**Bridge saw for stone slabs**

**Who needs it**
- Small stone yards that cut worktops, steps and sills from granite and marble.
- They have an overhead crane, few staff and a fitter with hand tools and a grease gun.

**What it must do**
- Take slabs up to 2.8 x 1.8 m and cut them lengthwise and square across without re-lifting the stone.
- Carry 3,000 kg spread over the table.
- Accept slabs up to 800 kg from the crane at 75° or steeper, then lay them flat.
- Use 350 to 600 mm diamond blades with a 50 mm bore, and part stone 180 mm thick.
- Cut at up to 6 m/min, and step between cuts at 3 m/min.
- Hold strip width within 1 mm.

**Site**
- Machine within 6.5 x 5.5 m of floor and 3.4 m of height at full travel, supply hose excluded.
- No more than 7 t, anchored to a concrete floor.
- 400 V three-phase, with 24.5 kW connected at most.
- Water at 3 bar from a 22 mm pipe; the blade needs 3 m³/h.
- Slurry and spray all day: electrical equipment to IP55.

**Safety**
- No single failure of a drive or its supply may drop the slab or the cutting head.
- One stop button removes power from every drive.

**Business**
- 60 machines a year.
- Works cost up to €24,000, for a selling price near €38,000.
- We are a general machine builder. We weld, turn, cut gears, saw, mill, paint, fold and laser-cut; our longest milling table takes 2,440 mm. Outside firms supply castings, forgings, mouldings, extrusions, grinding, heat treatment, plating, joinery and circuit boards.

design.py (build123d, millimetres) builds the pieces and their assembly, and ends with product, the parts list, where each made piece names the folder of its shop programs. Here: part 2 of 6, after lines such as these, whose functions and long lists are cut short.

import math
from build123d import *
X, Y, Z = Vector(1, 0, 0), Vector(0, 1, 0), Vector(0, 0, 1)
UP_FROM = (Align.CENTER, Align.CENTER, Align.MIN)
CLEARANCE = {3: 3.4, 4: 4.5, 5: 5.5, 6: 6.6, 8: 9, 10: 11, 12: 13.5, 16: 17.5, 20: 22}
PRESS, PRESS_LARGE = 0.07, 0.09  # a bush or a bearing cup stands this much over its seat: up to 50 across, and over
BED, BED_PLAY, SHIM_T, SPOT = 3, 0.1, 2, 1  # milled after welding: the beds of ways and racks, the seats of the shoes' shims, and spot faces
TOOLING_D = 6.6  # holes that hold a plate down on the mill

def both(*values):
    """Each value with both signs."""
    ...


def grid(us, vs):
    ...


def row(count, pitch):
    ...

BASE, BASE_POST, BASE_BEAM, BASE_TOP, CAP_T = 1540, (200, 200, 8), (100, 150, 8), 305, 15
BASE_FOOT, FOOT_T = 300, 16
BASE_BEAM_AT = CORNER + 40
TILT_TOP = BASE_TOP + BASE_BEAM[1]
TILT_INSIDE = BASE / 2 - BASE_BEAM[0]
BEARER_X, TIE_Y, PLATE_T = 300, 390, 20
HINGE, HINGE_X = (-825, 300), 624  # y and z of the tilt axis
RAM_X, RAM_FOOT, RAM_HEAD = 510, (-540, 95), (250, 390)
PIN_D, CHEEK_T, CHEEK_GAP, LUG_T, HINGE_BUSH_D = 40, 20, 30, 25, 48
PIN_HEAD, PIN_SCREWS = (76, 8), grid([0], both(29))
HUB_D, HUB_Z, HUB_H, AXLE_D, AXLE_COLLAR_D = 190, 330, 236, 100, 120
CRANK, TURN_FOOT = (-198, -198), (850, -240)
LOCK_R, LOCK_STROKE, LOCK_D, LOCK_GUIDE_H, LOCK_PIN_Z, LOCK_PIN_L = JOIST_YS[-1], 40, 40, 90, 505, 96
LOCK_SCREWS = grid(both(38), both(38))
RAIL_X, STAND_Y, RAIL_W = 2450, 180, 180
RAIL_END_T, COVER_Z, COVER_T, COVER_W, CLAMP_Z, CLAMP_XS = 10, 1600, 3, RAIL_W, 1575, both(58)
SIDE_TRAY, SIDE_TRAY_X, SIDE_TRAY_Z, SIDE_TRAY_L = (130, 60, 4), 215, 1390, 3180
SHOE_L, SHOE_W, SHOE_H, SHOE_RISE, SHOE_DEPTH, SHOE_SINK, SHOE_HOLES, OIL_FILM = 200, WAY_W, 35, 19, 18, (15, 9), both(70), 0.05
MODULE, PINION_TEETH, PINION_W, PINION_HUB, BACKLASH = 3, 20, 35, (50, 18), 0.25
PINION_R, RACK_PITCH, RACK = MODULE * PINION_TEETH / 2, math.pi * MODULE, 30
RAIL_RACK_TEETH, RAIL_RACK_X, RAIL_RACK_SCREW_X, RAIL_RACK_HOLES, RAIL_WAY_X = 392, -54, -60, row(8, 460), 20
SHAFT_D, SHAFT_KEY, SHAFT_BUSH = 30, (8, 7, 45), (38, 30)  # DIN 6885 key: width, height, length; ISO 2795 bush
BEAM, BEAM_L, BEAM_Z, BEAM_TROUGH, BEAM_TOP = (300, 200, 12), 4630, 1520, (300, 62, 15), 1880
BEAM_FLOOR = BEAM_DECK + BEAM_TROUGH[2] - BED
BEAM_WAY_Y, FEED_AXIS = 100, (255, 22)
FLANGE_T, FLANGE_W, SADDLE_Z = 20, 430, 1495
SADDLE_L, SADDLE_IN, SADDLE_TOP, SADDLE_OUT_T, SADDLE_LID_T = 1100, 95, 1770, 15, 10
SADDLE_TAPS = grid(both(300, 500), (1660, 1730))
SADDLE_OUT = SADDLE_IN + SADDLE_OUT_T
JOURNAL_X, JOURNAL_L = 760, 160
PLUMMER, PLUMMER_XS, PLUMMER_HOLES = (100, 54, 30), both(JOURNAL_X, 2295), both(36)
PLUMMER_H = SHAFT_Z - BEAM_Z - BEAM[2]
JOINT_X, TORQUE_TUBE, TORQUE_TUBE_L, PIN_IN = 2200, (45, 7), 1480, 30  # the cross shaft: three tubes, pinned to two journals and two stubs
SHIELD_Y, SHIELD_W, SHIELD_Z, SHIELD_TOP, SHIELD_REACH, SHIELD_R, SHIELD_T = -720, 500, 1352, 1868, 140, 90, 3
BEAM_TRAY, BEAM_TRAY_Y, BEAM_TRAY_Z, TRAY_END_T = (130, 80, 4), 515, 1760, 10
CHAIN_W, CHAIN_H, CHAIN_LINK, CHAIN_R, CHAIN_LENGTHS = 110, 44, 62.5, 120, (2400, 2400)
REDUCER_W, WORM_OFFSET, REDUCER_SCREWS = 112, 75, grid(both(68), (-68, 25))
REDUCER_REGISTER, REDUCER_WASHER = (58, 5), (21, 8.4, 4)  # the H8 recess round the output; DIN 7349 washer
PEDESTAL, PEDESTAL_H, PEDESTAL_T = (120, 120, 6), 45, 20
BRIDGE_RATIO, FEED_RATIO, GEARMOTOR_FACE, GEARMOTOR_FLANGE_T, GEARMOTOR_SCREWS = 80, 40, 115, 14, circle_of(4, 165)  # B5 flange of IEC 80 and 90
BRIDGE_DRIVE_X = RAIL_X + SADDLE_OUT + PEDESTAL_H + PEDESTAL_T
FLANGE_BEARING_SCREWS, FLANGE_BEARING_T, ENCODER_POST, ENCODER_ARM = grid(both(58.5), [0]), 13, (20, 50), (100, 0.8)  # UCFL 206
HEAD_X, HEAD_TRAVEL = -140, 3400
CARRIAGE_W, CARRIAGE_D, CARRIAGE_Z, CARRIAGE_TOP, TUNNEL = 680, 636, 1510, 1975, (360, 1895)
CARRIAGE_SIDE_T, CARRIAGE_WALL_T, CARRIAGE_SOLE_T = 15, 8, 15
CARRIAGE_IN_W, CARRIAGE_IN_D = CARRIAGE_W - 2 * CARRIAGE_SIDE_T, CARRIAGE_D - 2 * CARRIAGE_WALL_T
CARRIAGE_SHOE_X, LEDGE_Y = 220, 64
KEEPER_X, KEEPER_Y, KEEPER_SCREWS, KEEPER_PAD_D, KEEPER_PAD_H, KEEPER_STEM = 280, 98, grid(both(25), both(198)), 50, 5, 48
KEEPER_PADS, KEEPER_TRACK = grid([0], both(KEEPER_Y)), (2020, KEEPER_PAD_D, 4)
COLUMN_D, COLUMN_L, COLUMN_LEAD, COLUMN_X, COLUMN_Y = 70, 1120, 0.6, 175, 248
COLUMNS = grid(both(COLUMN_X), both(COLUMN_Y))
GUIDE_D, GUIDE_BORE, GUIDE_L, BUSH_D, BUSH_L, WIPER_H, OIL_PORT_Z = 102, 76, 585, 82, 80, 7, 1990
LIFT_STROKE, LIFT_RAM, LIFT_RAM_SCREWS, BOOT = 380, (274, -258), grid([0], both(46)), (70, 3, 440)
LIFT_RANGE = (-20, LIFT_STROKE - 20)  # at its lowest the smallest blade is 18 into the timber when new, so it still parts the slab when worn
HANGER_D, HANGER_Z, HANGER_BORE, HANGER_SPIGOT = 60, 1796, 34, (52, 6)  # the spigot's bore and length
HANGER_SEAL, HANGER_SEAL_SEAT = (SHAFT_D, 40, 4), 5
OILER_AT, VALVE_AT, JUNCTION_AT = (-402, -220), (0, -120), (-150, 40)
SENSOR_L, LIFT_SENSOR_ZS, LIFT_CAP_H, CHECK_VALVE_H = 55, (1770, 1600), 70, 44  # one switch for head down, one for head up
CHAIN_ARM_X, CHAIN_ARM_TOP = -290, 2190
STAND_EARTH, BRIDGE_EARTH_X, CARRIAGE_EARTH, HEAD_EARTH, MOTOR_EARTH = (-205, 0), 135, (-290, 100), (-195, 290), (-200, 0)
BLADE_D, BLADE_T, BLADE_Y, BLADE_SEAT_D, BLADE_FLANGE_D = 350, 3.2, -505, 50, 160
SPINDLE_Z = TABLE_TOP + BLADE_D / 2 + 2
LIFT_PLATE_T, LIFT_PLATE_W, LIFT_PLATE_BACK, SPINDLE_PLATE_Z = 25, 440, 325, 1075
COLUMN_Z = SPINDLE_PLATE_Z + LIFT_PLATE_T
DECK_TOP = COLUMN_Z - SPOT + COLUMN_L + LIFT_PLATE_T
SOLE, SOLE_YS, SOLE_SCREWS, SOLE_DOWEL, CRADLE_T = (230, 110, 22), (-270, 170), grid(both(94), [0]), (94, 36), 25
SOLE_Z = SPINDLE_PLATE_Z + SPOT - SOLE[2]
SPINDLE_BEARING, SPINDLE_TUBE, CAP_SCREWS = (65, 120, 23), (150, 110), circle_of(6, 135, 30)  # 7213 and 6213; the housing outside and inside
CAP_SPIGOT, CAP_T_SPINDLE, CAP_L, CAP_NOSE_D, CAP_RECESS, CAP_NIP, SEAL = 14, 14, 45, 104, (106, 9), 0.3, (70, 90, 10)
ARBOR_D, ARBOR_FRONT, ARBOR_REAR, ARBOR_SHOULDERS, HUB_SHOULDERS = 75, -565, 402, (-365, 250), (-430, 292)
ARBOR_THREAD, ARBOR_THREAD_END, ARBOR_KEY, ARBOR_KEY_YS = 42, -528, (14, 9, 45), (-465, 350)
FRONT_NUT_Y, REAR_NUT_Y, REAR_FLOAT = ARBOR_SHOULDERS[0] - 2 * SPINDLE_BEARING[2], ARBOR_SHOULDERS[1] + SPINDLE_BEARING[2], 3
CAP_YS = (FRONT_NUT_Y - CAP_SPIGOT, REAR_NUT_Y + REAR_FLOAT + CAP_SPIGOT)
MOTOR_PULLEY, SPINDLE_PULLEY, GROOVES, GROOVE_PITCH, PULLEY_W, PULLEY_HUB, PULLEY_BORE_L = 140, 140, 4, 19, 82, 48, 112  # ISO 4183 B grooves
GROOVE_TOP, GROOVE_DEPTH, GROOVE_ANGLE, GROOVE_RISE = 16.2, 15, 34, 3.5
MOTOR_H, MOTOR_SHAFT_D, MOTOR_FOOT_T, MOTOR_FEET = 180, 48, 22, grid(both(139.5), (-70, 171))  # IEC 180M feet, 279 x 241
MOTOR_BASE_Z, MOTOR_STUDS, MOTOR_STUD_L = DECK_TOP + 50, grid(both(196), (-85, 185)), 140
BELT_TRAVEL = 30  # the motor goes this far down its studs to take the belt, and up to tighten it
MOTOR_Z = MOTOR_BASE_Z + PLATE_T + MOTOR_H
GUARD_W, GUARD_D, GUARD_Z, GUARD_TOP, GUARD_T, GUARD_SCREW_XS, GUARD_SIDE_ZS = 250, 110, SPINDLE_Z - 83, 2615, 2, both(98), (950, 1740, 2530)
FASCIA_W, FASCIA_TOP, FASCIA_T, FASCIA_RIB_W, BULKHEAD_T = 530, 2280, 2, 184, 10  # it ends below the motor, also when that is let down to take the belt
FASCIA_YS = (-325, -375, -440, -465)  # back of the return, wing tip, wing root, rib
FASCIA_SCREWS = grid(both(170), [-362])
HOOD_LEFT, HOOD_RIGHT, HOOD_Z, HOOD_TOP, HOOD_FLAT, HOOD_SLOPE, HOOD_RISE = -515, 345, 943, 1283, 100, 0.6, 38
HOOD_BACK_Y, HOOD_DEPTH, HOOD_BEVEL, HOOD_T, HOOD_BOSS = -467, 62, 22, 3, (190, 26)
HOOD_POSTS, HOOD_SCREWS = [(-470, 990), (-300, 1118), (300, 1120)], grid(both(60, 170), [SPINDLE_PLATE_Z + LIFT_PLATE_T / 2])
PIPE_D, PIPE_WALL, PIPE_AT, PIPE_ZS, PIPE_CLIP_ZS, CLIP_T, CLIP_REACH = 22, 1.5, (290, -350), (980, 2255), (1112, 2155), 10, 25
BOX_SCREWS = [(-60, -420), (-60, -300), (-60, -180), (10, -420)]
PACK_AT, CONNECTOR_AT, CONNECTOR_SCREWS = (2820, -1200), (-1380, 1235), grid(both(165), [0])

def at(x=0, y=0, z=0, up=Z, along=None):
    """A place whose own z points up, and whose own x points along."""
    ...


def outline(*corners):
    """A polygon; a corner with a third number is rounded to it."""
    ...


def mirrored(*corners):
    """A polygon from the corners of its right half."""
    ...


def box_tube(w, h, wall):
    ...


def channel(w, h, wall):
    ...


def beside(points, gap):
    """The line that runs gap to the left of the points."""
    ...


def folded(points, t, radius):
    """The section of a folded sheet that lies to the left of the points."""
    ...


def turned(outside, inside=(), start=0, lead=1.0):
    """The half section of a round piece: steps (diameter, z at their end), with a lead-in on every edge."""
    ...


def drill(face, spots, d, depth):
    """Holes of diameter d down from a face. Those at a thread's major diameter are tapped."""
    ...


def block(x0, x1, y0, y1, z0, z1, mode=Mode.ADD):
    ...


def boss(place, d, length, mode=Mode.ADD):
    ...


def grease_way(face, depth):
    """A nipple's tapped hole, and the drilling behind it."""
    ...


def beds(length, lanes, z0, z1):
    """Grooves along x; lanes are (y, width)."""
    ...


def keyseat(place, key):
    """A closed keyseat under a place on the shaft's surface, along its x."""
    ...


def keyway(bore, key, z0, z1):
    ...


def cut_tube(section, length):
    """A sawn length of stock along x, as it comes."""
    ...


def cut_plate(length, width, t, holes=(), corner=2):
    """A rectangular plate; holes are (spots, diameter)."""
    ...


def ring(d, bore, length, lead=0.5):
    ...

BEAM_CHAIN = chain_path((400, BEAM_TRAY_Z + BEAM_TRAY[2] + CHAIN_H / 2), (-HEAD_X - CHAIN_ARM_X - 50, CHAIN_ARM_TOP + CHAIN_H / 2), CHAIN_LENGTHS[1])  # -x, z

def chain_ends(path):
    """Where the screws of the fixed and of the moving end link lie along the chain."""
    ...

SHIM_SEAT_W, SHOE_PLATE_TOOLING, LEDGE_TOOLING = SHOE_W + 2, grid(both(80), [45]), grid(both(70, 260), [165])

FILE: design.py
def make_saddle_lid():
    return cut_plate(2 * SADDLE_IN, SADDLE_L, SADDLE_LID_T, [(BOX_SCREWS, 8)])


SADDLE_END_H = SADDLE_TOP - SADDLE_LID_T - COVER_Z - 12


def make_saddle_end():
    return cut_plate(2 * SADDLE_IN, SADDLE_END_H, 8)


def make_pedestal():
    return cut_tube(box_tube(*PEDESTAL), PEDESTAL_H)


def make_pedestal_plate():
    """Its M8 screws leave 1.5 all round in the reducer's holes: the bridge's reducer finds its place on the cross shaft before they are tightened."""
    return cut_plate(176, 176, PEDESTAL_T, [(REDUCER_SCREWS, 8), ([(0, 0)], HANGER_D + 2)], 12)


def make_sensor_bracket():
    with BuildPart() as piece:
        extrude(outline((0, -20), (52, -20, 12), (52, 20, 12), (0, 20)), amount=8)
        drill(at(z=8), [(32, 0)], 18, 8)
    return piece.part


SIDE_ARM_X = (SADDLE_OUT + SIDE_TRAY_X + CHAIN_W / 2) / 2


def make_side_chain_arm():
    chain, earth = [(SIDE_TRAY_X - SIDE_ARM_X + x, 0) for x in both(30)], [(BRIDGE_EARTH_X - SIDE_ARM_X, 0)]
    return cut_plate(2 * (SIDE_ARM_X - SADDLE_OUT), 60, 10, [(chain, 6), (earth, 8)])


def make_plummer_block():
    with BuildPart() as piece:
        w, h, t = PLUMMER
        block(-w / 2, w / 2, -PLUMMER_H, h - PLUMMER_H, 0, t)
        drill(at(z=t), [(0, 0)], SHAFT_BUSH[0], t)
        drill(at(y=-PLUMMER_H, z=t / 2, up=-Y), grid(PLUMMER_HOLES, [0]), 8, 18)
    return piece.part


def make_shaft_bush():
    return ring(SHAFT_BUSH[0], SHAFT_D + 0.06, SHAFT_BUSH[1], 0.8)


def make_flange_bearing():
    """The housing and outer ring of a sealed, self-aligning two-bolt unit, with its grease nipple. It finds its place on the shaft, by up to 2 each way, before it is tightened."""
    with BuildPart() as piece:
        reach = FLANGE_BEARING_SCREWS[1][0] + 22
        extrude(outline((reach + 20, 0, 15), (0, 44, 40), (-reach - 20, 0, 15), (0, -44, 40)), amount=FLANGE_BEARING_T)
        boss(at(), 78, 31)
        boss(at(0, 38, 21, Y), 6.5, 12)
        drill(at(z=31), [(0, 0)], 44.1, 31)
        boss(at(z=10), 54.1, 16, Mode.SUBTRACT)
        drill(at(z=FLANGE_BEARING_T), FLANGE_BEARING_SCREWS, 16, FLANGE_BEARING_T)
    return piece.part


RING_SCREW_L = 6
RING_SCREWS = [Rot(0, 0, a) * at(SHAFT_D / 2 + RING_SCREW_L, 0, 35.5, X) for a in both(60)]


def make_flange_bearing_ring():
    """Its inner ring, whose set screws locate the cross shaft both ways."""
    with BuildPart() as piece:
        revolve(turned([(44, 10.05), (54, 25.95), (44, 40)], [(SHAFT_D, 40)], 2, 0.5), Axis.Z)
        for place in RING_SCREWS:
            drill(place * Pos(0, 0, 1), [(0, 0)], 6, RING_SCREW_L + 2)
    return piece.part


def make_torque_tube():
    with BuildPart() as piece:
        d, wall = TORQUE_TUBE
        Cylinder(d / 2, TORQUE_TUBE_L, rotation=(0, 90, 0))
        Cylinder(d / 2 - wall, TORQUE_TUBE_L, rotation=(0, 90, 0), mode=Mode.SUBTRACT)
        drill(at(z=d / 2), grid(both(TORQUE_TUBE_L / 2 - PIN_IN), [0]), 10, d)
    return piece.part


def make_journal():
    with BuildPart() as piece:
        Cylinder(SHAFT_D / 2, JOURNAL_L, rotation=(0, 90, 0))
        drill(at(z=SHAFT_D / 2), grid(both(JOURNAL_L / 2 - PIN_IN), [0]), 10, SHAFT_D)
    return piece.part


PINION_X = RAIL_X + RAIL_RACK_X
DRIVE_STUB_KEYS = (PINION_X + 8 - JOINT_X, BRIDGE_DRIVE_X + REDUCER_W / 2 - JOINT_X)
DRIVE_STUB_L, IDLE_STUB_L = BRIDGE_DRIVE_X + REDUCER_W - 1 - JOINT_X, RAIL_X + SADDLE_OUT + ENCODER_POST[1] + 52 - JOINT_X
FEED_PINION_Z = BEAM_FLOOR + BED + 6  # it passes over the roofs' screws
FEED_DRIVE_Z = CARRIAGE_TOP + PEDESTAL_H + PEDESTAL_T
FEED_SHAFT_L = FEED_DRIVE_Z + REDUCER_W - 1 - FEED_PINION_Z
FEED_SHAFT_KEYS = (26, FEED_DRIVE_Z + REDUCER_W / 2 - FEED_PINION_Z)


def keyed_shaft(length, keys, pinned, tapped):
    """A ground shaft along x, with keyseats on top."""
    with BuildPart() as piece:
        boss(at(up=X), SHAFT_D, length)
        for x in keys:
            keyseat(at(x, 0, SHAFT_D / 2), SHAFT_KEY)
        if pinned:
            drill(at(z=SHAFT_D / 2), [(PIN_IN, 0)], 10, SHAFT_D)
        if tapped:
            drill(at(x=length, up=X), [(0, 0)], 8, 18)
    return piece.part


def make_drive_stub():
    return keyed_shaft(DRIVE_STUB_L, DRIVE_STUB_KEYS, True, True)


def make_idle_stub():
    return keyed_shaft(IDLE_STUB_L, DRIVE_STUB_KEYS[:1], True, False)


def make_feed_shaft():
    return keyed_shaft(FEED_SHAFT_L, FEED_SHAFT_KEYS, False, True)


def pinion_teeth():
    """Involute teeth, one of them on the x axis."""
    base, tip, root = PINION_R * math.cos(math.radians(20)), PINION_R + MODULE, PINION_R - 1.25 * MODULE
    involute = lambda r: math.tan(a := math.acos(min(1, base / r))) - a
    half = lambda r: (RACK_PITCH / 2 - BACKLASH) / (2 * PINION_R) + involute(PINION_R) - involute(r)
    step, edges = 2 * math.pi / PINION_TEETH, []
    for k in range(PINION_TEETH):
        spot = lambda r, side, turn=0: (r * math.cos(a := (k + turn) * step + side * half(r)), r * math.sin(a))
        edges += [Edge.make_line(spot(root, -1), spot(base, -1)), Edge.make_three_point_arc(spot(base, -1), spot(PINION_R, -1), spot(tip, -1)),
                  Edge.make_three_point_arc(spot(tip, -1), spot(tip, 0), spot(tip, 1)), Edge.make_three_point_arc(spot(tip, 1), spot(PINION_R, 1), spot(base, 1)),
                  Edge.make_line(spot(base, 1), spot(root, 1)), Edge.make_three_point_arc(spot(root, 1), spot(root, 0, 0.5), spot(root, -1, 1))]
    return Face(Wire(edges))


PINION_L, PINION_BORE = PINION_W + PINION_HUB[1], SHAFT_D + 0.03


def make_pinion():
    with BuildPart() as piece:
        extrude(pinion_teeth(), amount=PINION_W)
        boss(at(z=PINION_W), *PINION_HUB)
        drill(at(z=PINION_L), [(0, 0)], PINION_BORE, PINION_L)
        keyway(SHAFT_D, SHAFT_KEY, 0, PINION_L)
        drill(at(-PINION_HUB[0] / 2, 0, PINION_W + PINION_HUB[1] / 2, -X), [(0, 0)], 8, PINION_HUB[0] / 2)
    return piece.part


def make_shaft_washer():
    return ring(44, CLEARANCE[8], 5, 0)


def make_splash_shield():
    with BuildPart() as piece:
        top = SHIELD_TOP - SHIELD_Z
        extrude(Plane.XZ * folded([(SHIELD_REACH, top), (0, top), (0, 0)], SHIELD_T, SHIELD_R), amount=-SHIELD_W)
        drill(at(SHIELD_T, -SHIELD_Y, -SHIELD_Z, X), [p for p in SADDLE_TAPS if p[0] < 0], CLEARANCE[8], SHIELD_T)
    return piece.part


def make_shield_rim():
    with BuildPart() as piece:
        top = SHIELD_TOP - SHIELD_Z
        extrude(folded([(SHIELD_REACH, top), (0, top), (0, 0)], 36, SHIELD_R + SHIELD_T - 36), amount=SHIELD_T)
    return piece.part


SADDLE_FACE = BEAM_L / 2 + FLANGE_T


def make_beam_tray():
    with BuildPart() as piece:
        extrude(channel(*BEAM_TRAY), amount=SADDLE_FACE - TRAY_END_T, both=True)
        drill(at(z=BEAM_TRAY[2]), grid([-chain_ends(BEAM_CHAIN)[0]], both(30)), CLEARANCE[6], BEAM_TRAY[2])
    return piece.part


TRAY_END_Z = 1738
TRAY_SCREWS = [p for p in SADDLE_TAPS if p[0] == SADDLE_TAPS[-1][0]]


def make_tray_end():
    return cut_plate(BEAM_TRAY[0] + 20, 210, TRAY_END_T, [([(y - BEAM_TRAY_Y, z - TRAY_END_Z) for y, z in TRAY_SCREWS], CLEARANCE[8])], 8)


def make_reducer_case():
    """A size 075 worm reducer: the output lies on z, the worm along x."""
    with BuildPart() as piece:
        with BuildSketch():
            with Locations((0, 17)):
                RectangleRounded(170, 204, 16)
        extrude(amount=REDUCER_W)
        with Locations(*[(0, 119, z) for z in range(16, 100, 16)]):
            Box(140, 10, 8, mode=Mode.SUBTRACT)
        worm = at(0, WORM_OFFSET, REDUCER_W / 2, X)
        boss(worm * Pos(0, 0, 84), 100, GEARMOTOR_FACE - GEARMOTOR_FLANGE_T - 84)
        boss(worm * Pos(0, 0, GEARMOTOR_FACE - GEARMOTOR_FLANGE_T), 200, GEARMOTOR_FLANGE_T)
        drill(worm * Pos(0, 0, GEARMOTOR_FACE), GEARMOTOR_SCREWS, 10, GEARMOTOR_FLANGE_T)
        drill(worm * Pos(0, 0, GEARMOTOR_FACE), [(0, 0)], 130, 4)
        drill(worm * Pos(0, 0, GEARMOTOR_FACE), [(0, 0)], 40.1, GEARMOTOR_FACE + 72)
        boss(at(z=REDUCER_W / 2 - 16), 122, 32, Mode.SUBTRACT)
        drill(at(z=REDUCER_W), [(0, 0)], 50.1, REDUCER_W)
        drill(at(z=REDUCER_W), [(0, 0)], *REDUCER_REGISTER)
        drill(at(z=REDUCER_W), REDUCER_SCREWS, CLEARANCE[10], REDUCER_W)
    return piece.part


def make_reducer_wheel():
    with BuildPart() as piece:
        middle = REDUCER_W / 2
        revolve(turned([(50, middle - 15.9), (116, middle + 15.9), (50, REDUCER_W)], [(SHAFT_D, REDUCER_W)]), Axis.Z)
        keyway(SHAFT_D, SHAFT_KEY, 0, REDUCER_W)
    return piece.part


def make_reducer_worm(motor):
    """The worm and its hollow input, along z to the motor's flange at z = 0."""
    with BuildPart() as piece:
        shaft, length, key, _, _ = motor
        far = -GEARMOTOR_FACE - 71.9
        revolve(turned([(40, far + 20), (33, -70), (40, -6)], [(0, -length), (shaft, -6)], far, 0.5), Axis.Z)
        block(0, shaft / 2 + 3.3, -key / 2, key / 2, 2 - length, 0, Mode.SUBTRACT)
    return piece.part


def make_gearmotor_stator(motor):
    """A flange motor; the flange's face is z = 0."""
    with BuildPart() as piece:
        *_, body, end = motor
        revolve(turned([(129.9, 0), (200, 11), (body - 18, 34), (body, 190), (body + 8, end)], [(25.1, 45), (body - 57.4, 175), (25.1, 200), (0, end)], -3.5, 0), Axis.Z)
        fillet(piece.edges().filter_by(GeomType.CIRCLE).sort_by(Axis.Z)[-1], 20)
        with Locations((0, 0, 44)), PolarLocations(body / 2, 24, 7.5):
            Box(8, 3, 140, align=UP_FROM)
        block(body / 2 - 9, body / 2 + 56, -45, 45, 60, 150)
        drill(at(z=11), GEARMOTOR_SCREWS, CLEARANCE[10], 11)
    return piece.part


def make_gearmotor_rotor(motor):
    with BuildPart() as piece:
        shaft, length, key, body, _ = motor
        revolve(turned([(shaft, 0), (25, 45.1), (body - 58, 174.9), (25, 198)], start=-length, lead=0.5), Axis.Z)
        block(0, shaft / 2 + 3, 0.02 - key / 2, key / 2 - 0.02, 4 - length, -10)
    return piece.part


def make_encoder_case():
    """It rides on the shaft; a spring-steel arm only keeps it from turning."""
    with BuildPart() as piece:
        reach, t = ENCODER_ARM
        revolve(turned([(80, 46)], [(40.1, 14), (60.2, 30), (40.1, 46)]), Axis.Z)
        block(30, reach + 10, -10, 10, 0, t)
        drill(at(z=t), [(reach, 0)], CLEARANCE[5], t)
    return piece.part


def make_encoder_post():
    with BuildPart() as piece:
        Cylinder(ENCODER_POST[0] / 2, ENCODER_POST[1], align=UP_FROM)
        drill(at(z=ENCODER_POST[1]), [(0, 0)], 5, 13)
    return piece.part


def make_encoder_rotor():
    with BuildPart() as piece:
        revolve(turned([(40, 14.1), (60, 29.9), (40, 47), (46, 55)], [(SHAFT_D, 55)], 2, 0.5), Axis.Z)
    return piece.part


LASER_SCREWS = [(-y, z) for y, z in TRAY_SCREWS]


def make_laser():
    """A line laser on its swivel foot, which lies on z = 0 and is screwed along x."""
    with BuildPart() as piece:
        block(-50, 50, -18, 18, 0, 6)
        block(-12, 12, -14, 14, 6, 40)
        boss(at(0, 0, 30, Vector(0.45, 0, 0.9).normalized(), Y), 30, 100)
        drill(at(z=6), grid(both((LASER_SCREWS[1][1] - LASER_SCREWS[0][1]) / 2), [0]), CLEARANCE[8], 6)
    return piece.part


# ================================================================ carriage

CARRIAGE_H = CARRIAGE_TOP - PLATE_T - CARRIAGE_Z
LEDGE_Z = BEAM_FLOOR + SHOE_RISE + SHOE_H
GUIDE_HOLE, BOOT_HOLE = GUIDE_D + 0.2, BOOT[0] + 6
OILER_SCREWS, VALVE_SCREWS, JUNCTION_SCREWS = grid([0], both(50)), grid(both(40), [0]), grid(both(92), [0])


def shifted(spots, by):
    return [(u + by[0], v + by[1]) for u, v in spots]


def make_carriage_top():
    rams = grid(both(LIFT_RAM[0]), [LIFT_RAM[1]])
    return cut_plate(CARRIAGE_W, CARRIAGE_D, PLATE_T, [(COLUMNS, GUIDE_HOLE), (rams, 62), ([s for r in rams for s in shifted(LIFT_RAM_SCREWS, r)], 10),
                                                      ([FEED_AXIS], HANGER_D + 0.2), ([CARRIAGE_EARTH], 8), (shifted(VALVE_SCREWS, VALVE_AT) + shifted(JUNCTION_SCREWS, JUNCTION_AT), 6)])


def make_carriage_side():
    with BuildPart() as piece:
        extrude(mirrored((TUNNEL[0] / 2, TUNNEL[1] - CARRIAGE_Z, 12), (TUNNEL[0] / 2, 0), (CARRIAGE_D / 2, 0), (CARRIAGE_D / 2, CARRIAGE_H)), amount=CARRIAGE_SIDE_T)
    return piece.part


def make_carriage_wall():
    return cut_plate(CARRIAGE_IN_W, CARRIAGE_H, CARRIAGE_WALL_T)


def carriage_deck(edge, t, taps, d):
    """A level plate across one leg of the carriage, with holes for two guides and two lift cylinders."""
    with BuildPart() as piece:
        block(-CARRIAGE_IN_W / 2, CARRIAGE_IN_W / 2, edge, CARRIAGE_IN_D / 2, 0, t)
        drill(at(z=t), grid(both(COLUMN_X), [COLUMN_Y]), GUIDE_HOLE, t)
        drill(at(z=t), grid(both(LIFT_RAM[0]), [-LIFT_RAM[1]]), BOOT_HOLE, t)
        drill(at(z=t), taps, d, t)
    return piece.part


def make_carriage_ledge(milled=True):
    with BuildPart() as piece:
        add(carriage_deck(LEDGE_Y, PLATE_T, grid([x + h for x in both(CARRIAGE_SHOE_X) for h in SHOE_HOLES], [BEAM_WAY_Y]), 8))
        drill(at(z=PLATE_T), LEDGE_TOOLING, TOOLING_D, PLATE_T)
        if milled:
            beds(CARRIAGE_IN_W, [(BEAM_WAY_Y, SHIM_SEAT_W)], 0, SHIM_T)
    return piece.part


def make_carriage_sole():
    return carriage_deck(TUNNEL[0] / 2, CARRIAGE_SOLE_T, [(x + u, v) for x in both(KEEPER_X) for u, v in KEEPER_SCREWS if v > 0], 10)


def make_keeper():
    return cut_plate(90, 432, PLATE_T, [(KEEPER_SCREWS, CLEARANCE[10]), (KEEPER_PADS, 20)], 6)


def make_keeper_pad():
    with BuildPart() as piece:  # set by a tommy bar to run on an oil film under the beam's milled track, and locked by its nut
        revolve(turned([(20, -6), (16.4, 0), (KEEPER_PAD_D, KEEPER_PAD_H)], start=-KEEPER_STEM), Axis.Z)
        drill(at(10, 0, 6 - KEEPER_STEM, X), [(0, 0)], 5.5, 20)
    return piece.part


def make_column_guide():
    """The seats of all four guides are bored in one setting, after the carriage is welded."""
    with BuildPart() as piece:
        seat = BUSH_L + WIPER_H
        revolve(turned([(GUIDE_D, GUIDE_L)], [(BUSH_D, seat), (GUIDE_BORE, GUIDE_L - seat), (BUSH_D, GUIDE_L)]), Axis.Z)
        drill(at(GUIDE_D / 2, 0, OIL_PORT_Z - CARRIAGE_Z, X), [(0, 0)], 6, GUIDE_D / 2)
    return piece.part


def make_column_bush():
    return ring(BUSH_D + PRESS_LARGE, COLUMN_D + 0.14, BUSH_L, 1)  # the bore closes by 0.07 as it goes in


def make_oil_fitting():
    with BuildPart() as piece:
        boss(at(z=-8), 6, 8)
        with BuildSketch():
            RegularPolygon(5, 6, major_radius=False)
        extrude(amount=14)
        drill(at(z=14), [(0, 0)], 2.5, 22)
    return piece.part


def make_shaft_hanger():
    """Its foot holds the feed shaft's bush behind a lip seal. Its head passes through the pedestal's plate and centres the reducer, so the shaft's bearings lie in line."""
    with BuildPart() as piece:
        length = FEED_DRIVE_Z + REDUCER_REGISTER[1] - 1 - HANGER_Z
        shoulder = length - HANGER_SPIGOT[1]
        revolve(turned([(HANGER_D, shoulder), (REDUCER_REGISTER[0] - 0.04, length)],
                       [(HANGER_SEAL[1], HANGER_SEAL_SEAT), (SHAFT_BUSH[0], HANGER_SEAL_SEAT + SHAFT_BUSH[1]), (HANGER_BORE, shoulder), (HANGER_SPIGOT[0], length)]), Axis.Z)
    return piece.part


OILER_REACH = -OILER_AT[0] - CARRIAGE_W / 2 + 20


def make_oiler_plate():
    return cut_plate(2 * OILER_REACH, 130, 10, [(OILER_SCREWS, 6)], 10)


def make_oiler():
    """A hand pump that oils the four columns; the ways stand in oil."""
    with BuildPart() as piece:
        block(-18, 18, -60, 60, 0, 6)
        revolve(turned([(50, 70), (78, 160), (12, 185), (26, 197)], lead=4), Axis.Z)
        drill(at(z=6), OILER_SCREWS, CLEARANCE[6], 6)
    return piece.part


def make_chain_arm():
    with BuildPart() as piece:
        top, end = CHAIN_ARM_TOP - 10 - CARRIAGE_TOP, BEAM_TRAY_Y + CHAIN_W / 2
        extrude(outline((170, 0), (CARRIAGE_D / 2 - 10, 0), (430, top - 55, 30), (end, top - 25), (end, top), (360, top, 30)), amount=10)
    return piece.part


CHAIN_PAD_X = -chain_ends(BEAM_CHAIN)[1] - HEAD_X


def make_chain_pad():
    return cut_plate(70, CHAIN_W, 10, [(grid([0], both(30)), 6)], 6)


LIFT_GLAND_Z, LIFT_PISTON_Z = 1505, 1560


def make_lift_barrel():
    """A 50/28 pulling cylinder that hangs by its flange, whose underside is z = 0. Above the piston it is vented."""
    with BuildPart() as piece:
        foot, piston = LIFT_GLAND_Z - CARRIAGE_TOP, LIFT_PISTON_Z - CARRIAGE_TOP
        revolve(turned([(60, LIFT_CAP_H)], [(28.1, piston), (50, piston + 40 + LIFT_STROKE), (0, LIFT_CAP_H)], foot, 0), Axis.Z)
        with BuildSketch():
            RectangleRounded(70, 116, 14)
            Circle(28, mode=Mode.SUBTRACT)
        extrude(amount=16)
        drill(at(z=16), LIFT_RAM_SCREWS, CLEARANCE[10], 16)
    return piece.part


def make_lift_rod():
    with BuildPart() as piece:
        piston = LIFT_PISTON_Z - LIFT_RANGE[0] - COLUMN_Z
        revolve(turned([(20, 0), (28, piston), (49.9, piston + 40)], start=-LIFT_PLATE_T - 28, lead=0), Axis.Z)
    return piece.part


def make_check_valve():
    """Each cylinder has its own pilot-operated check valve on its cap, so a burst hose drops nothing. One port takes the oil, one the pilot."""
    with BuildPart() as piece:
        block(-30, 30, -28, 28, 0, CHECK_VALVE_H - 14)
        for x in both(14):
            boss(at(x), 20, CHECK_VALVE_H)
    return piece.part


def make_throttle_block():
    """It shares oil and pilot between the cylinders, and sets how fast the head sinks."""
    with BuildPart() as piece:
        block(-55, 55, -30, 30, 0, 40)
        boss(at(0, 0, 40), 26, 35)
        drill(at(z=40), VALVE_SCREWS, CLEARANCE[6], 40)
    return piece.part


def terminal_box(length, width, height, screws, d):
    with BuildPart() as piece:
        with BuildSketch():
            RectangleRounded(length, width, 8)
        extrude(amount=height)
        block(screws[0][0] - 12, screws[1][0] + 12, -15, 15, 0, 5)
        drill(at(z=5), screws, CLEARANCE[d], 5)
    return piece.part


def make_junction_box():
    return terminal_box(160, 110, 70, JUNCTION_SCREWS, 6)


def make_connector_box():
    return terminal_box(300, 150, 110, CONNECTOR_SCREWS, 8)


# ================================================================ lifting group

def make_column():
    with BuildPart() as piece:
        revolve(turned([(COLUMN_D, COLUMN_L)], lead=COLUMN_LEAD), Axis.Z)
        for end in (at(z=COLUMN_L), at(up=-Z)):
            drill(end, [(0, 0)], 20, 42)
    return piece.part


SOLE_SEAT, COLUMN_SEAT, SPOT_R = (SOLE[0] + 6, SOLE[1] + 6), (COLUMN_D + 6, COLUMN_D + 6), 8


def make_spindle_plate(milled=True):
    with BuildPart() as piece:
        half, ear, t = LIFT_PLATE_W / 2, LIFT_RAM[0] + 44, LIFT_PLATE_T
        extrude(mirrored((half - 20, HOOD_BACK_Y), (half + 50, FASCIA_YS[1], 10), (half + 50, FASCIA_YS[0], 12), (ear, LIFT_RAM[1] - 40, 16), (ear, LIFT_RAM[1] + 40, 16),
                         (half, LIFT_RAM[1] + 110, 40), (half, LIFT_PLATE_BACK, 16)), amount=t)
        top = at(z=t)
        drill(top, COLUMNS + grid(both(LIFT_RAM[0]), [LIFT_RAM[1]]), CLEARANCE[20], t)
        drill(top, [s for y in SOLE_YS for s in shifted(SOLE_SCREWS, (0, y))], 16, t)
        drill(top, [(SOLE_DOWEL[0], y + SOLE_DOWEL[1]) for y in SOLE_YS], 12, t)
        for z, spots, size in ((0, grid([0], SOLE_YS), SOLE_SEAT), (t - SPOT, COLUMNS, COLUMN_SEAT)) if milled else ():
            with BuildSketch(Plane.XY.offset(z)), Locations(*spots):
                RectangleRounded(*size, SPOT_R)
            extrude(amount=SPOT, mode=Mode.SUBTRACT)
        drill(top, FASCIA_SCREWS, CLEARANCE[8], t)
        drill(at(0, HOOD_BACK_Y, -SPINDLE_PLATE_Z, -Y), HOOD_SCREWS, 8, 18)
        drill(at(0, LIFT_PLATE_BACK, t / 2, Y), grid(GUARD_SCREW_XS, [0]), 8, 18)
    return piece.part


SKIRT_X = LIFT_PLATE_W / 2 - 16


def make_spindle_skirt():
    with BuildPart() as piece:
        extrude(outline((-430, 0), (-430, -135, 12), (-190, -135, 30), (-60, -50, 60), (200, -50, 30), (225, 0)), amount=10)
    return piece.part


def make_motor_deck():
    with BuildPart() as piece:
        half, t = LIFT_PLATE_W / 2, LIFT_PLATE_T
        extrude(mirrored((half, FASCIA_YS[1] - 8, 8), (half, LIFT_PLATE_BACK, 16)), amount=t)
        for spots, d in ((COLUMNS, CLEARANCE[20]), (MOTOR_STUDS, 16), (FASCIA_SCREWS, CLEARANCE[8]), ([HEAD_EARTH], 8), ([(0, 0)], 240)):
            drill(at(z=t), spots, d, t)
        drill(at(0, LIFT_PLATE_BACK, t / 2, Y), grid(GUARD_SCREW_XS, [0]), 8, 18)
    return piece.part


MOTOR_BASE_Y = (MOTOR_STUDS[0][1] + MOTOR_STUDS[1][1]) / 2


def make_motor_base():
    back = (0, -MOTOR_BASE_Y)
    return cut_plate(LIFT_PLATE_W + 6, 330, PLATE_T, [(shifted(MOTOR_STUDS, back), CLEARANCE[16]), (shifted(MOTOR_FEET, back), CLEARANCE[12]), (shifted([MOTOR_EARTH], back), 8)], 12)


def make_rod_boot():
    with BuildPart() as piece:
        revolve(turned([(BOOT[0], BOOT[2])], [(BOOT[0] - 2 * BOOT[1], BOOT[2])], lead=0), Axis.Z)
        drill(at(y=BOOT[0] / 2, z=10, up=Y), [(0, 0)], 6.6, BOOT[0] / 2)  # drain
    return piece.part


def make_spindle_sole():
    """Faced after welding, and dowelled once the blade runs true to the feed."""
    return cut_plate(*SOLE, [(SOLE_SCREWS, CLEARANCE[16]), ([SOLE_DOWEL], 12)], 12)


def make_spindle_cradle():
    with BuildPart() as piece:
        r = SPINDLE_TUBE[0] / 2
        with BuildSketch():
            add(mirrored((r, 25), (r, SOLE_Z - SPINDLE_Z)))
            Circle(r, mode=Mode.SUBTRACT)
        extrude(amount=CRADLE_T)
    return piece.part


CAP_NIPPLE = at(SPINDLE_TUBE[0] / 2, 0, 6, X)


def make_seal_cap():
    """Its spigot goes in with sealing compound. The lip seal lies behind a long narrow gap, which fresh grease purges."""
    with BuildPart() as piece:
        revolve(turned([(SPINDLE_BEARING[1] - 0.06, 0), (SPINDLE_TUBE[0], CAP_T_SPINDLE), (CAP_NOSE_D, CAP_L)],
                       [CAP_RECESS, (SEAL[1], CAP_RECESS[1] + SEAL[2]), (SEAL[0] + 1, CAP_L)], -CAP_SPIGOT), Axis.Z)
        drill(at(z=CAP_T_SPINDLE), CAP_SCREWS, CLEARANCE[6], CAP_T_SPINDLE)
        grease_way(CAP_NIPPLE, (SPINDLE_TUBE[0] - CAP_RECESS[0]) / 2 + 2)
    return piece.part


# The front cap stands off the housing by the nip, so its screws clamp the matched pair's outer rings. The rear bearing floats.
HOUSING_SEATS = [(CAP_YS[0] + CAP_NIP, ARBOR_SHOULDERS[0]), (ARBOR_SHOULDERS[1] - REAR_FLOAT, CAP_YS[1])]


def make_spindle_tube():
    """The housing of all three bearings, in one piece; both seats are finished in line after its feet are welded on."""
    with BuildPart() as piece:
        (front, shoulder), (step, rear) = HOUSING_SEATS
        bore = SPINDLE_BEARING[1]
        revolve(turned([(SPINDLE_TUBE[0], rear)], [(bore, shoulder), (SPINDLE_TUBE[1], step), (bore, rear)], front), Axis.Z)
        for end in (at(z=rear), at(z=front, up=-Z)):
            drill(end, CAP_SCREWS, 6, 13)
    return piece.part


BEARING_SEAT_D = SPINDLE_BEARING[0] + 0.02  # m5
ARBOR_STEPS = [(ARBOR_THREAD, ARBOR_THREAD_END - 5), (ARBOR_THREAD - 3, ARBOR_THREAD_END), (BLADE_SEAT_D, HUB_SHOULDERS[0]), (SPINDLE_BEARING[0], FRONT_NUT_Y - 1),
               (SPINDLE_BEARING[0] - 3, FRONT_NUT_Y + 4), (BEARING_SEAT_D, ARBOR_SHOULDERS[0]), (ARBOR_D, ARBOR_SHOULDERS[1]), (BEARING_SEAT_D, REAR_NUT_Y - 4),
               (SPINDLE_BEARING[0] - 3, REAR_NUT_Y + 1), (SPINDLE_BEARING[0], HUB_SHOULDERS[1]), (BLADE_SEAT_D, ARBOR_REAR)]


def make_arbor():
    with BuildPart() as piece:
        revolve(turned(ARBOR_STEPS, start=ARBOR_FRONT, lead=0.6), Axis.Z)
        for y in ARBOR_KEY_YS:
            keyseat(at(BLADE_SEAT_D / 2, 0, y, X, Z), ARBOR_KEY)
        drill(at(z=ARBOR_REAR), [(0, 0)], 16, 30)
        with BuildSketch(Plane(at(BLADE_SEAT_D / 2, 0, ARBOR_THREAD_END + 4, X, Z))) as slot:  # the outer flange's pin slides in here
            SlotOverall(16, FLANGE_PIN[0] + 0.2)
        extrude(slot.sketch, amount=FLANGE_PIN_X - 0.5 - BLADE_SEAT_D / 2, mode=Mode.SUBTRACT)
    return piece.part


INNER_FLANGE_L, OUTER_FLANGE_L = HUB_SHOULDERS[0] - BLADE_Y - BLADE_T / 2, 25
SLINGER_L, HUB_BORE = CAP_YS[0] - CAP_L - 1 - BLADE_Y - BLADE_T / 2, BLADE_SEAT_D + 0.03


def make_inner_flange(stock=0):
    """Its slinger runs 1 from the cap's nose; the seal runs on its hub, which is hardened and ground. Both end faces are ground square to the bore, so that the blade runs true."""
    with BuildPart() as piece:
        end = INNER_FLANGE_L + stock
        revolve(turned([(BLADE_FLANGE_D, 16), (CAP_NOSE_D, SLINGER_L), (SEAL[0] + 2 * stock, end)], [(120, 1.5), (HUB_BORE - 2 * stock, end)], -stock, lead=1 + stock), Axis.Z)
        keyway(BLADE_SEAT_D, ARBOR_KEY, -stock, end)
        for side in (-1, 1):  # a tommy bar holds the arbor here while the blade nut is turned
            drill(at(y=side * BLADE_FLANGE_D / 2, z=8.5, up=Y * side), [(0, 0)], 9, 18)
    return piece.part


FLANGE_PIN, FLANGE_PIN_X, FLANGE_PIN_Z = (6, 20), ARBOR_THREAD / 2 + 0.3, 18  # the pin passes over the arbor's thread


def make_outer_flange():
    """Its pin keeps it from turning on the arbor, so that braking can't loosen the blade nut."""
    with BuildPart() as piece:
        revolve(turned([(BLADE_FLANGE_D, 14), (90, OUTER_FLANGE_L)], [(120, 1.5), (BLADE_SEAT_D + 0.05, OUTER_FLANGE_L)]), Axis.Z)
        drill(at(45, 0, FLANGE_PIN_Z, X), [(0, 0)], FLANGE_PIN[0], 21)
    return piece.part

def make_blade():
    """A steel core with 24 diamond segments and gullets; the 50 mm blade seat."""
    with BuildPart() as piece:
        revolve(Plane.XZ * outline(*[(r, s * t / 2) for s in (-1, 1) for r, t in [(BLADE_SEAT_D / 2 + 0.02, BLADE_T), (BLADE_D / 2 - 12, BLADE_T), (BLADE_D / 2 - 12, BLADE_T + 1), (BLADE_D / 2, BLADE_T + 1)][::-s]]), Axis.Z)
        with PolarLocations(BLADE_D / 2, 24):
            Box(32, 3, 10, mode=Mode.SUBTRACT)
    return piece.part


GROOVE_ZS = [PULLEY_HUB + PULLEY_W / 2 + z for z in row(GROOVES, GROOVE_PITCH)]
GROOVE_LEAN = math.tan(math.radians(GROOVE_ANGLE / 2))


def pulley(pitch_d, bore, stock=0):
    with BuildPart() as piece:
        rim, end = pitch_d / 2 + GROOVE_RISE, PULLEY_HUB + PULLEY_W
        revolve(turned([(SEAL[0] + 2 * stock, PULLEY_HUB), (2 * rim, end)], [(bore + 0.03 - 2 * stock, PULLEY_BORE_L), (76, end)]), Axis.Z)
        floor = GROOVE_TOP / 2 - GROOVE_DEPTH * GROOVE_LEAN
        for z in GROOVE_ZS:
            revolve(Plane.XZ * outline((rim, z - GROOVE_TOP / 2), (rim, z + GROOVE_TOP / 2), (rim - GROOVE_DEPTH, z + floor), (rim - GROOVE_DEPTH, z - floor)), Axis.Z, mode=Mode.SUBTRACT)
        keyway(bore, ARBOR_KEY, 0, PULLEY_BORE_L)
    return piece.part


def make_motor_pulley():
    return pulley(MOTOR_PULLEY, MOTOR_SHAFT_D)


def make_spindle_pulley(stock=0):
    """The rear seal runs on its hub, which is hardened and ground."""
    return pulley(SPINDLE_PULLEY, BLADE_SEAT_D, stock)


def make_pulley_washer():
    return ring(68, CLEARANCE[16], 6, 0)


def make_belt():
    """Four B-section ribs under one band, round the spindle at the origin and the motor on +x."""
    span = MOTOR_Z - SPINDLE_Z
    lean = math.asin((SPINDLE_PULLEY - MOTOR_PULLEY) / 2 / span)
    on = lambda x, d, a: (x + (d / 2 + GROOVE_RISE) * math.sin(a), (d / 2 + GROOVE_RISE) * math.cos(a))
    with BuildPart() as piece:
        with BuildLine() as path:
            Line(on(0, SPINDLE_PULLEY, lean), on(span, MOTOR_PULLEY, lean))
            ThreePointArc(*(on(span, MOTOR_PULLEY, a) for a in (lean, math.pi / 2, math.pi - lean)))
            Line(on(span, MOTOR_PULLEY, math.pi - lean), on(0, SPINDLE_PULLEY, math.pi - lean))
            ThreePointArc(*(on(0, SPINDLE_PULLEY, a) for a in (math.pi - lean, 1.5 * math.pi, lean)))
        top, foot = GROOVE_TOP / 2 - 0.02, GROOVE_TOP / 2 - 0.02 - 10 * GROOVE_LEAN
        ribs = [p for z in GROOVE_ZS for p in ((0.6, z - top), (0, z - top), (-10, z - foot), (-10, z + foot), (0, z + top), (0.6, z + top))]
        start = Plane((*on(0, SPINDLE_PULLEY, lean), 0), x_dir=(math.sin(lean), math.cos(lean), 0), z_dir=(math.cos(lean), -math.sin(lean), 0))
        sweep(start * outline(*ribs[1:-1], (3, ribs[-1][1]), (3, ribs[0][1])), path.wire())
    return piece.part


def make_blade_motor():
    """An IEC 180M foot motor with a brake, along y; its shaft's shoulder is y = 0, its axis z = 0."""
    with BuildPart() as piece:
        revolve(Plane.XY * outline((0, -730), (176, -730, 45), (176, -440), (150, -440), (150, -50), (160, -50), (160, -28), (70, -6), (30.1, -6), (30.1, -80), (90.6, -80),
                                   (90.6, -380), (30.1, -380), (30.1, -440), (0, -440)), Axis.Y)
        with Locations(at(y=-55, up=-Y)), PolarLocations(160, 19, -36, 266):
            Box(30, 5, 380, align=UP_FROM)
        feet = [y - HUB_SHOULDERS[1] for _, y in MOTOR_FEET[:2]]
        for side in (-1, 1):
            extrude(Plane.XZ.offset(-feet[1] - 35) * outline(*((side * x, z) for x, z in ((100, -MOTOR_H), (172, -MOTOR_H), (172, 28 - MOTOR_H), (118, -80), (90, -105)))), amount=feet[1] - feet[0] + 70)
        block(-275, -140, -250, -90, -75, 75)
        seats = at(y=-HUB_SHOULDERS[1], z=MOTOR_FOOT_T - MOTOR_H)
        with Locations(seats), Locations(*[(x + math.copysign(10, x), y) for x, y in MOTOR_FEET]):
            Box(56, 44, 60, align=UP_FROM, mode=Mode.SUBTRACT)
        drill(seats, MOTOR_FEET, 14.5, MOTOR_FOOT_T)
    return piece.part


def make_blade_rotor():
    with BuildPart() as piece:
        revolve(turned([(60, -379.9), (180, -80.1), (60, 0), (MOTOR_SHAFT_D, 110)], [(0, 74), (16, 110)], -436), Axis.Z)
        keyseat(at(MOTOR_SHAFT_D / 2, 0, ARBOR_KEY_YS[1] - HUB_SHOULDERS[1], X, Z), ARBOR_KEY)
    return piece.part


GUARD_IN, GUARD_SIDE_Y = GUARD_W / 2 - GUARD_T, 17
GUARD_SCREWS = grid(GUARD_SCREW_XS, (SPINDLE_PLATE_Z + LIFT_PLATE_T / 2, DECK_TOP - LIFT_PLATE_T / 2))


def make_guard_back():
    with BuildPart() as piece:
        half = GUARD_IN - 0.2
        extrude(Plane.XY.offset(3) * folded([(-half, 28), (-half, 0), (half, 0), (half, 28)], GUARD_T, 2), amount=GUARD_TOP - GUARD_Z - 6)
        face = at(z=-GUARD_Z, up=-Y)
        drill(face, GUARD_SCREWS, CLEARANCE[8], GUARD_T)
        drill(face, [(0, SPINDLE_Z)], 112, GUARD_T)
        with BuildSketch(Plane(face)) as slot, Locations((0, MOTOR_Z)):
            SlotCenterToCenter(2 * BELT_TRAVEL, 84, 90)
        extrude(slot.sketch, amount=-GUARD_T, mode=Mode.SUBTRACT)
        drill(at(half, 0, -GUARD_Z, X), grid([GUARD_SIDE_Y], GUARD_SIDE_ZS), 3.8, 2 * half)
    return piece.part


def make_guard_cover():
    with BuildPart() as piece:
        half = GUARD_W / 2
        extrude(folded([(half, 2), (half, GUARD_D), (-half, GUARD_D), (-half, 2)], GUARD_T, 2), amount=GUARD_TOP - GUARD_Z)
        drill(at(half, 0, -GUARD_Z, X), grid([GUARD_SIDE_Y], GUARD_SIDE_ZS), 5.5, GUARD_W)
    return piece.part


def make_guard_end():
    return cut_plate(2 * GUARD_IN, GUARD_D - GUARD_T - 2, GUARD_T, corner=3)


FASCIA_HALF = list(zip((FASCIA_W / 2, FASCIA_W / 2, FASCIA_RIB_W / 2, FASCIA_RIB_W / 2), FASCIA_YS))
FASCIA_LINE = [(-x, y) for x, y in FASCIA_HALF] + FASCIA_HALF[::-1]


def make_fascia():
    with BuildPart() as piece:
        extrude(folded(FASCIA_LINE, FASCIA_T, 3), amount=FASCIA_TOP - COLUMN_Z)
    return piece.part


def fascia_inside():
    line = beside(FASCIA_LINE, FASCIA_T)
    return outline(line[0], *((*p, r) for p, r in zip(line[1:-1], (4, 4, 4, 4, 4, 4))), line[-1])


def make_fascia_bulkhead():
    with BuildPart() as piece:
        extrude(fascia_inside(), amount=BULKHEAD_T)
        drill(at(z=BULKHEAD_T), FASCIA_SCREWS, 8, BULKHEAD_T)
    return piece.part


def make_fascia_lid():
    with BuildPart() as piece:
        extrude(fascia_inside(), amount=FASCIA_T)
    return piece.part


# The hood's pieces lie with the blade's axis at the origin, y up, and z out of the back plate's rear face.
HOOD_LINE = [(x, z - SPINDLE_Z) for x, z in ((HOOD_RIGHT, HOOD_Z + HOOD_RISE), (HOOD_RIGHT, HOOD_TOP - HOOD_SLOPE * (HOOD_RIGHT - HOOD_FLAT)), (HOOD_FLAT, HOOD_TOP),
                                             (-HOOD_FLAT, HOOD_TOP), (HOOD_LEFT, HOOD_TOP + HOOD_SLOPE * (HOOD_LEFT + HOOD_FLAT)), (HOOD_LEFT, HOOD_Z))]
HOOD_HEM = HOOD_Z - SPINDLE_Z
HOOD_POST_SPOTS = shifted(HOOD_POSTS, (0, -SPINDLE_Z))


def hood_face(inset, notch):
    """The hood's side, inset from the roof, with a notch from below for the spindle."""
    return outline(*beside(HOOD_LINE, inset), (-notch, HOOD_HEM), (-notch, notch, notch - 4), (notch, notch, notch - 4), (notch, HOOD_HEM), (HOOD_FLAT + 15, HOOD_HEM))


def make_hood_back():
    with BuildPart() as piece:
        extrude(hood_face(HOOD_T + 1.5, 60), amount=HOOD_T)
        drill(at(z=HOOD_T), HOOD_POST_SPOTS + shifted(HOOD_SCREWS, (0, -SPINDLE_Z)), CLEARANCE[8], HOOD_T)
    return piece.part


def make_hood_roof():
    with BuildPart() as piece:
        extrude(folded(HOOD_LINE, HOOD_T, 3), amount=HOOD_DEPTH)
    return piece.part


HOOD_FRONT = HOOD_DEPTH + HOOD_BEVEL  # the front plate's outer face


def make_hood_front():
    """The front plate, with its rim folded back at 45 degrees to meet the roof."""
    radius, relief, slant = 3, 1, math.sqrt(0.5)
    inset = HOOD_BEVEL - HOOD_T * slant + (radius + HOOD_T) * math.tan(math.pi / 8)
    leg = (HOOD_BEVEL - HOOD_T * slant) / slant - (radius + HOOD_T) * math.tan(math.pi / 8)
    line = [Vector(*p, HOOD_FRONT) for p in beside(HOOD_LINE, inset)]
    with BuildPart() as piece:
        extrude(Plane.XY.offset(HOOD_FRONT - HOOD_T) * hood_face(inset, 56), amount=HOOD_T)
        for k, (a, b) in enumerate(zip(line, line[1:])):
            along = (b - a).normalized()
            a, b = a + along * relief * (k > 0), b - along * relief * (k < len(line) - 2)
            hinge = Axis(a - Z * (radius + HOOD_T), along)
            revolve(Face(Wire.make_polygon([a, b, b - Z * HOOD_T, a - Z * HOOD_T])), hinge, 45)
            flare = [3.5 * (k > 0), 3.5 * (k < len(line) - 2)]
            out = along.cross(Z) * leg
            flap = Face(Wire.make_polygon([a, b, b + out + along * flare[1], a + out - along * flare[0]])).rotate(hinge, 45)
            extrude(flap, amount=HOOD_T, dir=(-Z).rotate(Axis((0, 0, 0), along), 45))
    return piece.part


HOOD_BOSS_H = HOOD_TOP - HOOD_Z - HOOD_BEVEL - 4


def make_hood_boss():
    with BuildPart() as piece:
        half, high = HOOD_BOSS[0] / 2, HOOD_BOSS[1]
        extrude(Plane.XZ * folded([(half, 0), (half, high), (-half, high), (-half, 0)], HOOD_T, 3), amount=-HOOD_BOSS_H)
        drill(at(z=high), [(0, 82)], 14, HOOD_T)
    return piece.part


def make_boss_lid():
    return cut_plate(HOOD_BOSS[0] - 2 * HOOD_T, HOOD_BOSS[1] - HOOD_T, HOOD_T, corner=3.5)


def make_hood_post():
    with BuildPart() as piece:
        Cylinder(9, HOOD_FRONT - 2 * HOOD_T, align=UP_FROM)
        drill(at(up=-Z), [(0, 0)], 8, 18)
    return piece.part


def make_water_pipe():
    return ring(PIPE_D, PIPE_D - 2 * PIPE_WALL, PIPE_ZS[1] - PIPE_ZS[0], 0)


def make_pipe_clip():
    with BuildPart() as piece:
        half = PIPE_D / 2 + CLIP_T
        extrude(outline((-CLIP_REACH, -half), (half, -half, 12), (half, half, 12), (-CLIP_REACH, half)), amount=CLIP_T)
        drill(at(z=CLIP_T), [(0, 0)], PIPE_D + 0.3, CLIP_T)
        drill(at(half, 0, CLIP_T / 2, X), [(0, 0)], 6, half)
    return piece.part


def make_limit_collar():
    with BuildPart() as piece:
        revolve(turned([(40, 16)], [(PIPE_D + 0.2, 16)]), Axis.Z)
        drill(at(20, 0, 8, X), [(0, 0)], 6, 20)
    return piece.part


# ================================================================ table base, tilting frame and table

def make_base_foot():
    return cut_plate(BASE_FOOT, BASE_FOOT, FOOT_T, [(grid(both(125), both(125)), CLEARANCE[20])], 12)  # for M20 floor anchors


BASE_POST_L = BASE_TOP - CAP_T - FOOT_T


def make_base_post():
    return cut_tube(box_tube(*BASE_POST), BASE_POST_L)


def make_base_cap():
    return cut_plate(*BASE_POST[:2], CAP_T, corner=16)


def make_base_beam():
    return cut_tube(box_tube(*BASE_BEAM), BASE - 2 * BASE_POST[0])


def lug(corners, t, bore, holes=(), d=8):
    """A plate round a pin at the origin."""
    with BuildPart() as piece:
        extrude(outline(*corners), amount=t)
        drill(at(z=t), [(0, 0)], bore, t)
        if holes:
            drill(at(z=t), holes, d, t)
    return piece.part


HINGE_REACH = -BASE / 2 - HINGE[0]


def make_hinge_cheek():
    return lug([(-45, 45, 40), (-45, -50, 30), (HINGE_REACH, -135), (HINGE_REACH, -15), (45, -15), (45, 45, 40)], CHEEK_T, PIN_D, PIN_SCREWS)


LUG_TOOLING = [(15, 95), (HINGE_REACH + BASE_BEAM[0] + 20, 95)]


def make_hinge_lug():
    """It wraps over the frame's tube, and is welded to three of its walls."""
    top, back = TILT_TOP - HINGE[1], HINGE_REACH + BASE_BEAM[0]
    return lug([(-45, -45, 42), (45, -45, 42), (45, 24), (HINGE_REACH, 24), (HINGE_REACH, top), (back, top), (back, 24), (back + 40, 24, 8), (back + 40, top + 55, 40),
                (35, top + 55, 50), (-45, 45, 40)], LUG_T, HINGE_BUSH_D, LUG_TOOLING, TOOLING_D)


def make_foot_cheek():
    face, under = -BASE_BEAM_AT + BASE_BEAM[0] / 2 - RAM_FOOT[0], BASE_TOP - CAP_T - BASE_BEAM[1] - RAM_FOOT[1]
    return lug([(50, -50, 40), (50, 45, 40), (-76, 45, 8), (-104, under + 53), (face, under + 53), (face, under), (face - 85, under), (face - 85, under - 30), (-50, -50, 40)], CHEEK_T, PIN_D, PIN_SCREWS)


def make_head_cheek():
    face = TIE_Y - BASE_BEAM[0] / 2 - RAM_HEAD[0]
    return lug([(-50, -50, 40), (face, -66), (face, 48), (-50, 48, 40)], CHEEK_T, PIN_D, PIN_SCREWS)


def make_hinge_bush():
    return ring(HINGE_BUSH_D + PRESS, PIN_D + 0.1, LUG_T, 0.8)  # the bore closes by 0.06 as it goes in


PIN_L = CHEEK_GAP + 2 * CHEEK_T + 0.5


def make_hinge_pin():
    """Two screws through its head keep it in and keep it from turning; it is drilled to grease the bush or eye."""
    with BuildPart() as piece:
        middle = CHEEK_T + CHEEK_GAP / 2
        revolve(turned([(PIN_HEAD[0], 0), (PIN_D - 0.05, PIN_L)], start=-PIN_HEAD[1]), Axis.Z)
        drill(at(z=-PIN_HEAD[1], up=-Z), PIN_SCREWS, CLEARANCE[8], PIN_HEAD[1])
        grease_way(at(z=PIN_L), PIN_L - middle + 5)
        drill(at(0, PIN_D / 2, middle, Y), [(0, 0)], 3.5, PIN_D)
    return piece.part


def make_tilt_side():
    with BuildPart() as piece:
        extrude(box_tube(*BASE_BEAM), amount=BASE / 2, both=True)
        half = BASE_BEAM[0] / 2
        extrude(mirrored((BASE / 2 + 10, -half - 10), (BASE / 2 - 2 * half - 10, half + 10)), amount=BASE_BEAM[1], both=True, mode=Mode.INTERSECT)
    return piece.part


def make_tilt_bearer():
    return cut_tube(box_tube(*BASE_BEAM), 2 * TILT_INSIDE)


TIE_L = TILT_INSIDE - BEARER_X - BASE_BEAM[0] / 2


def make_tilt_tie():
    return cut_tube(box_tube(*BASE_BEAM), TIE_L)


def make_hub_deck():
    return cut_plate(2 * BEARER_X + 50, 520, PLATE_T, [([(0, 0)], HUB_D + 0.2), ([CRANK], 50)], 12)


def make_lock_deck():
    return cut_plate(2 * BEARER_X + 50, 140, PLATE_T, [([(0, 0)], LOCK_D + 4), (LOCK_SCREWS, 8)], 12)


HUB_NIPPLE = at(0, -HUB_D / 2, 90, -Y)
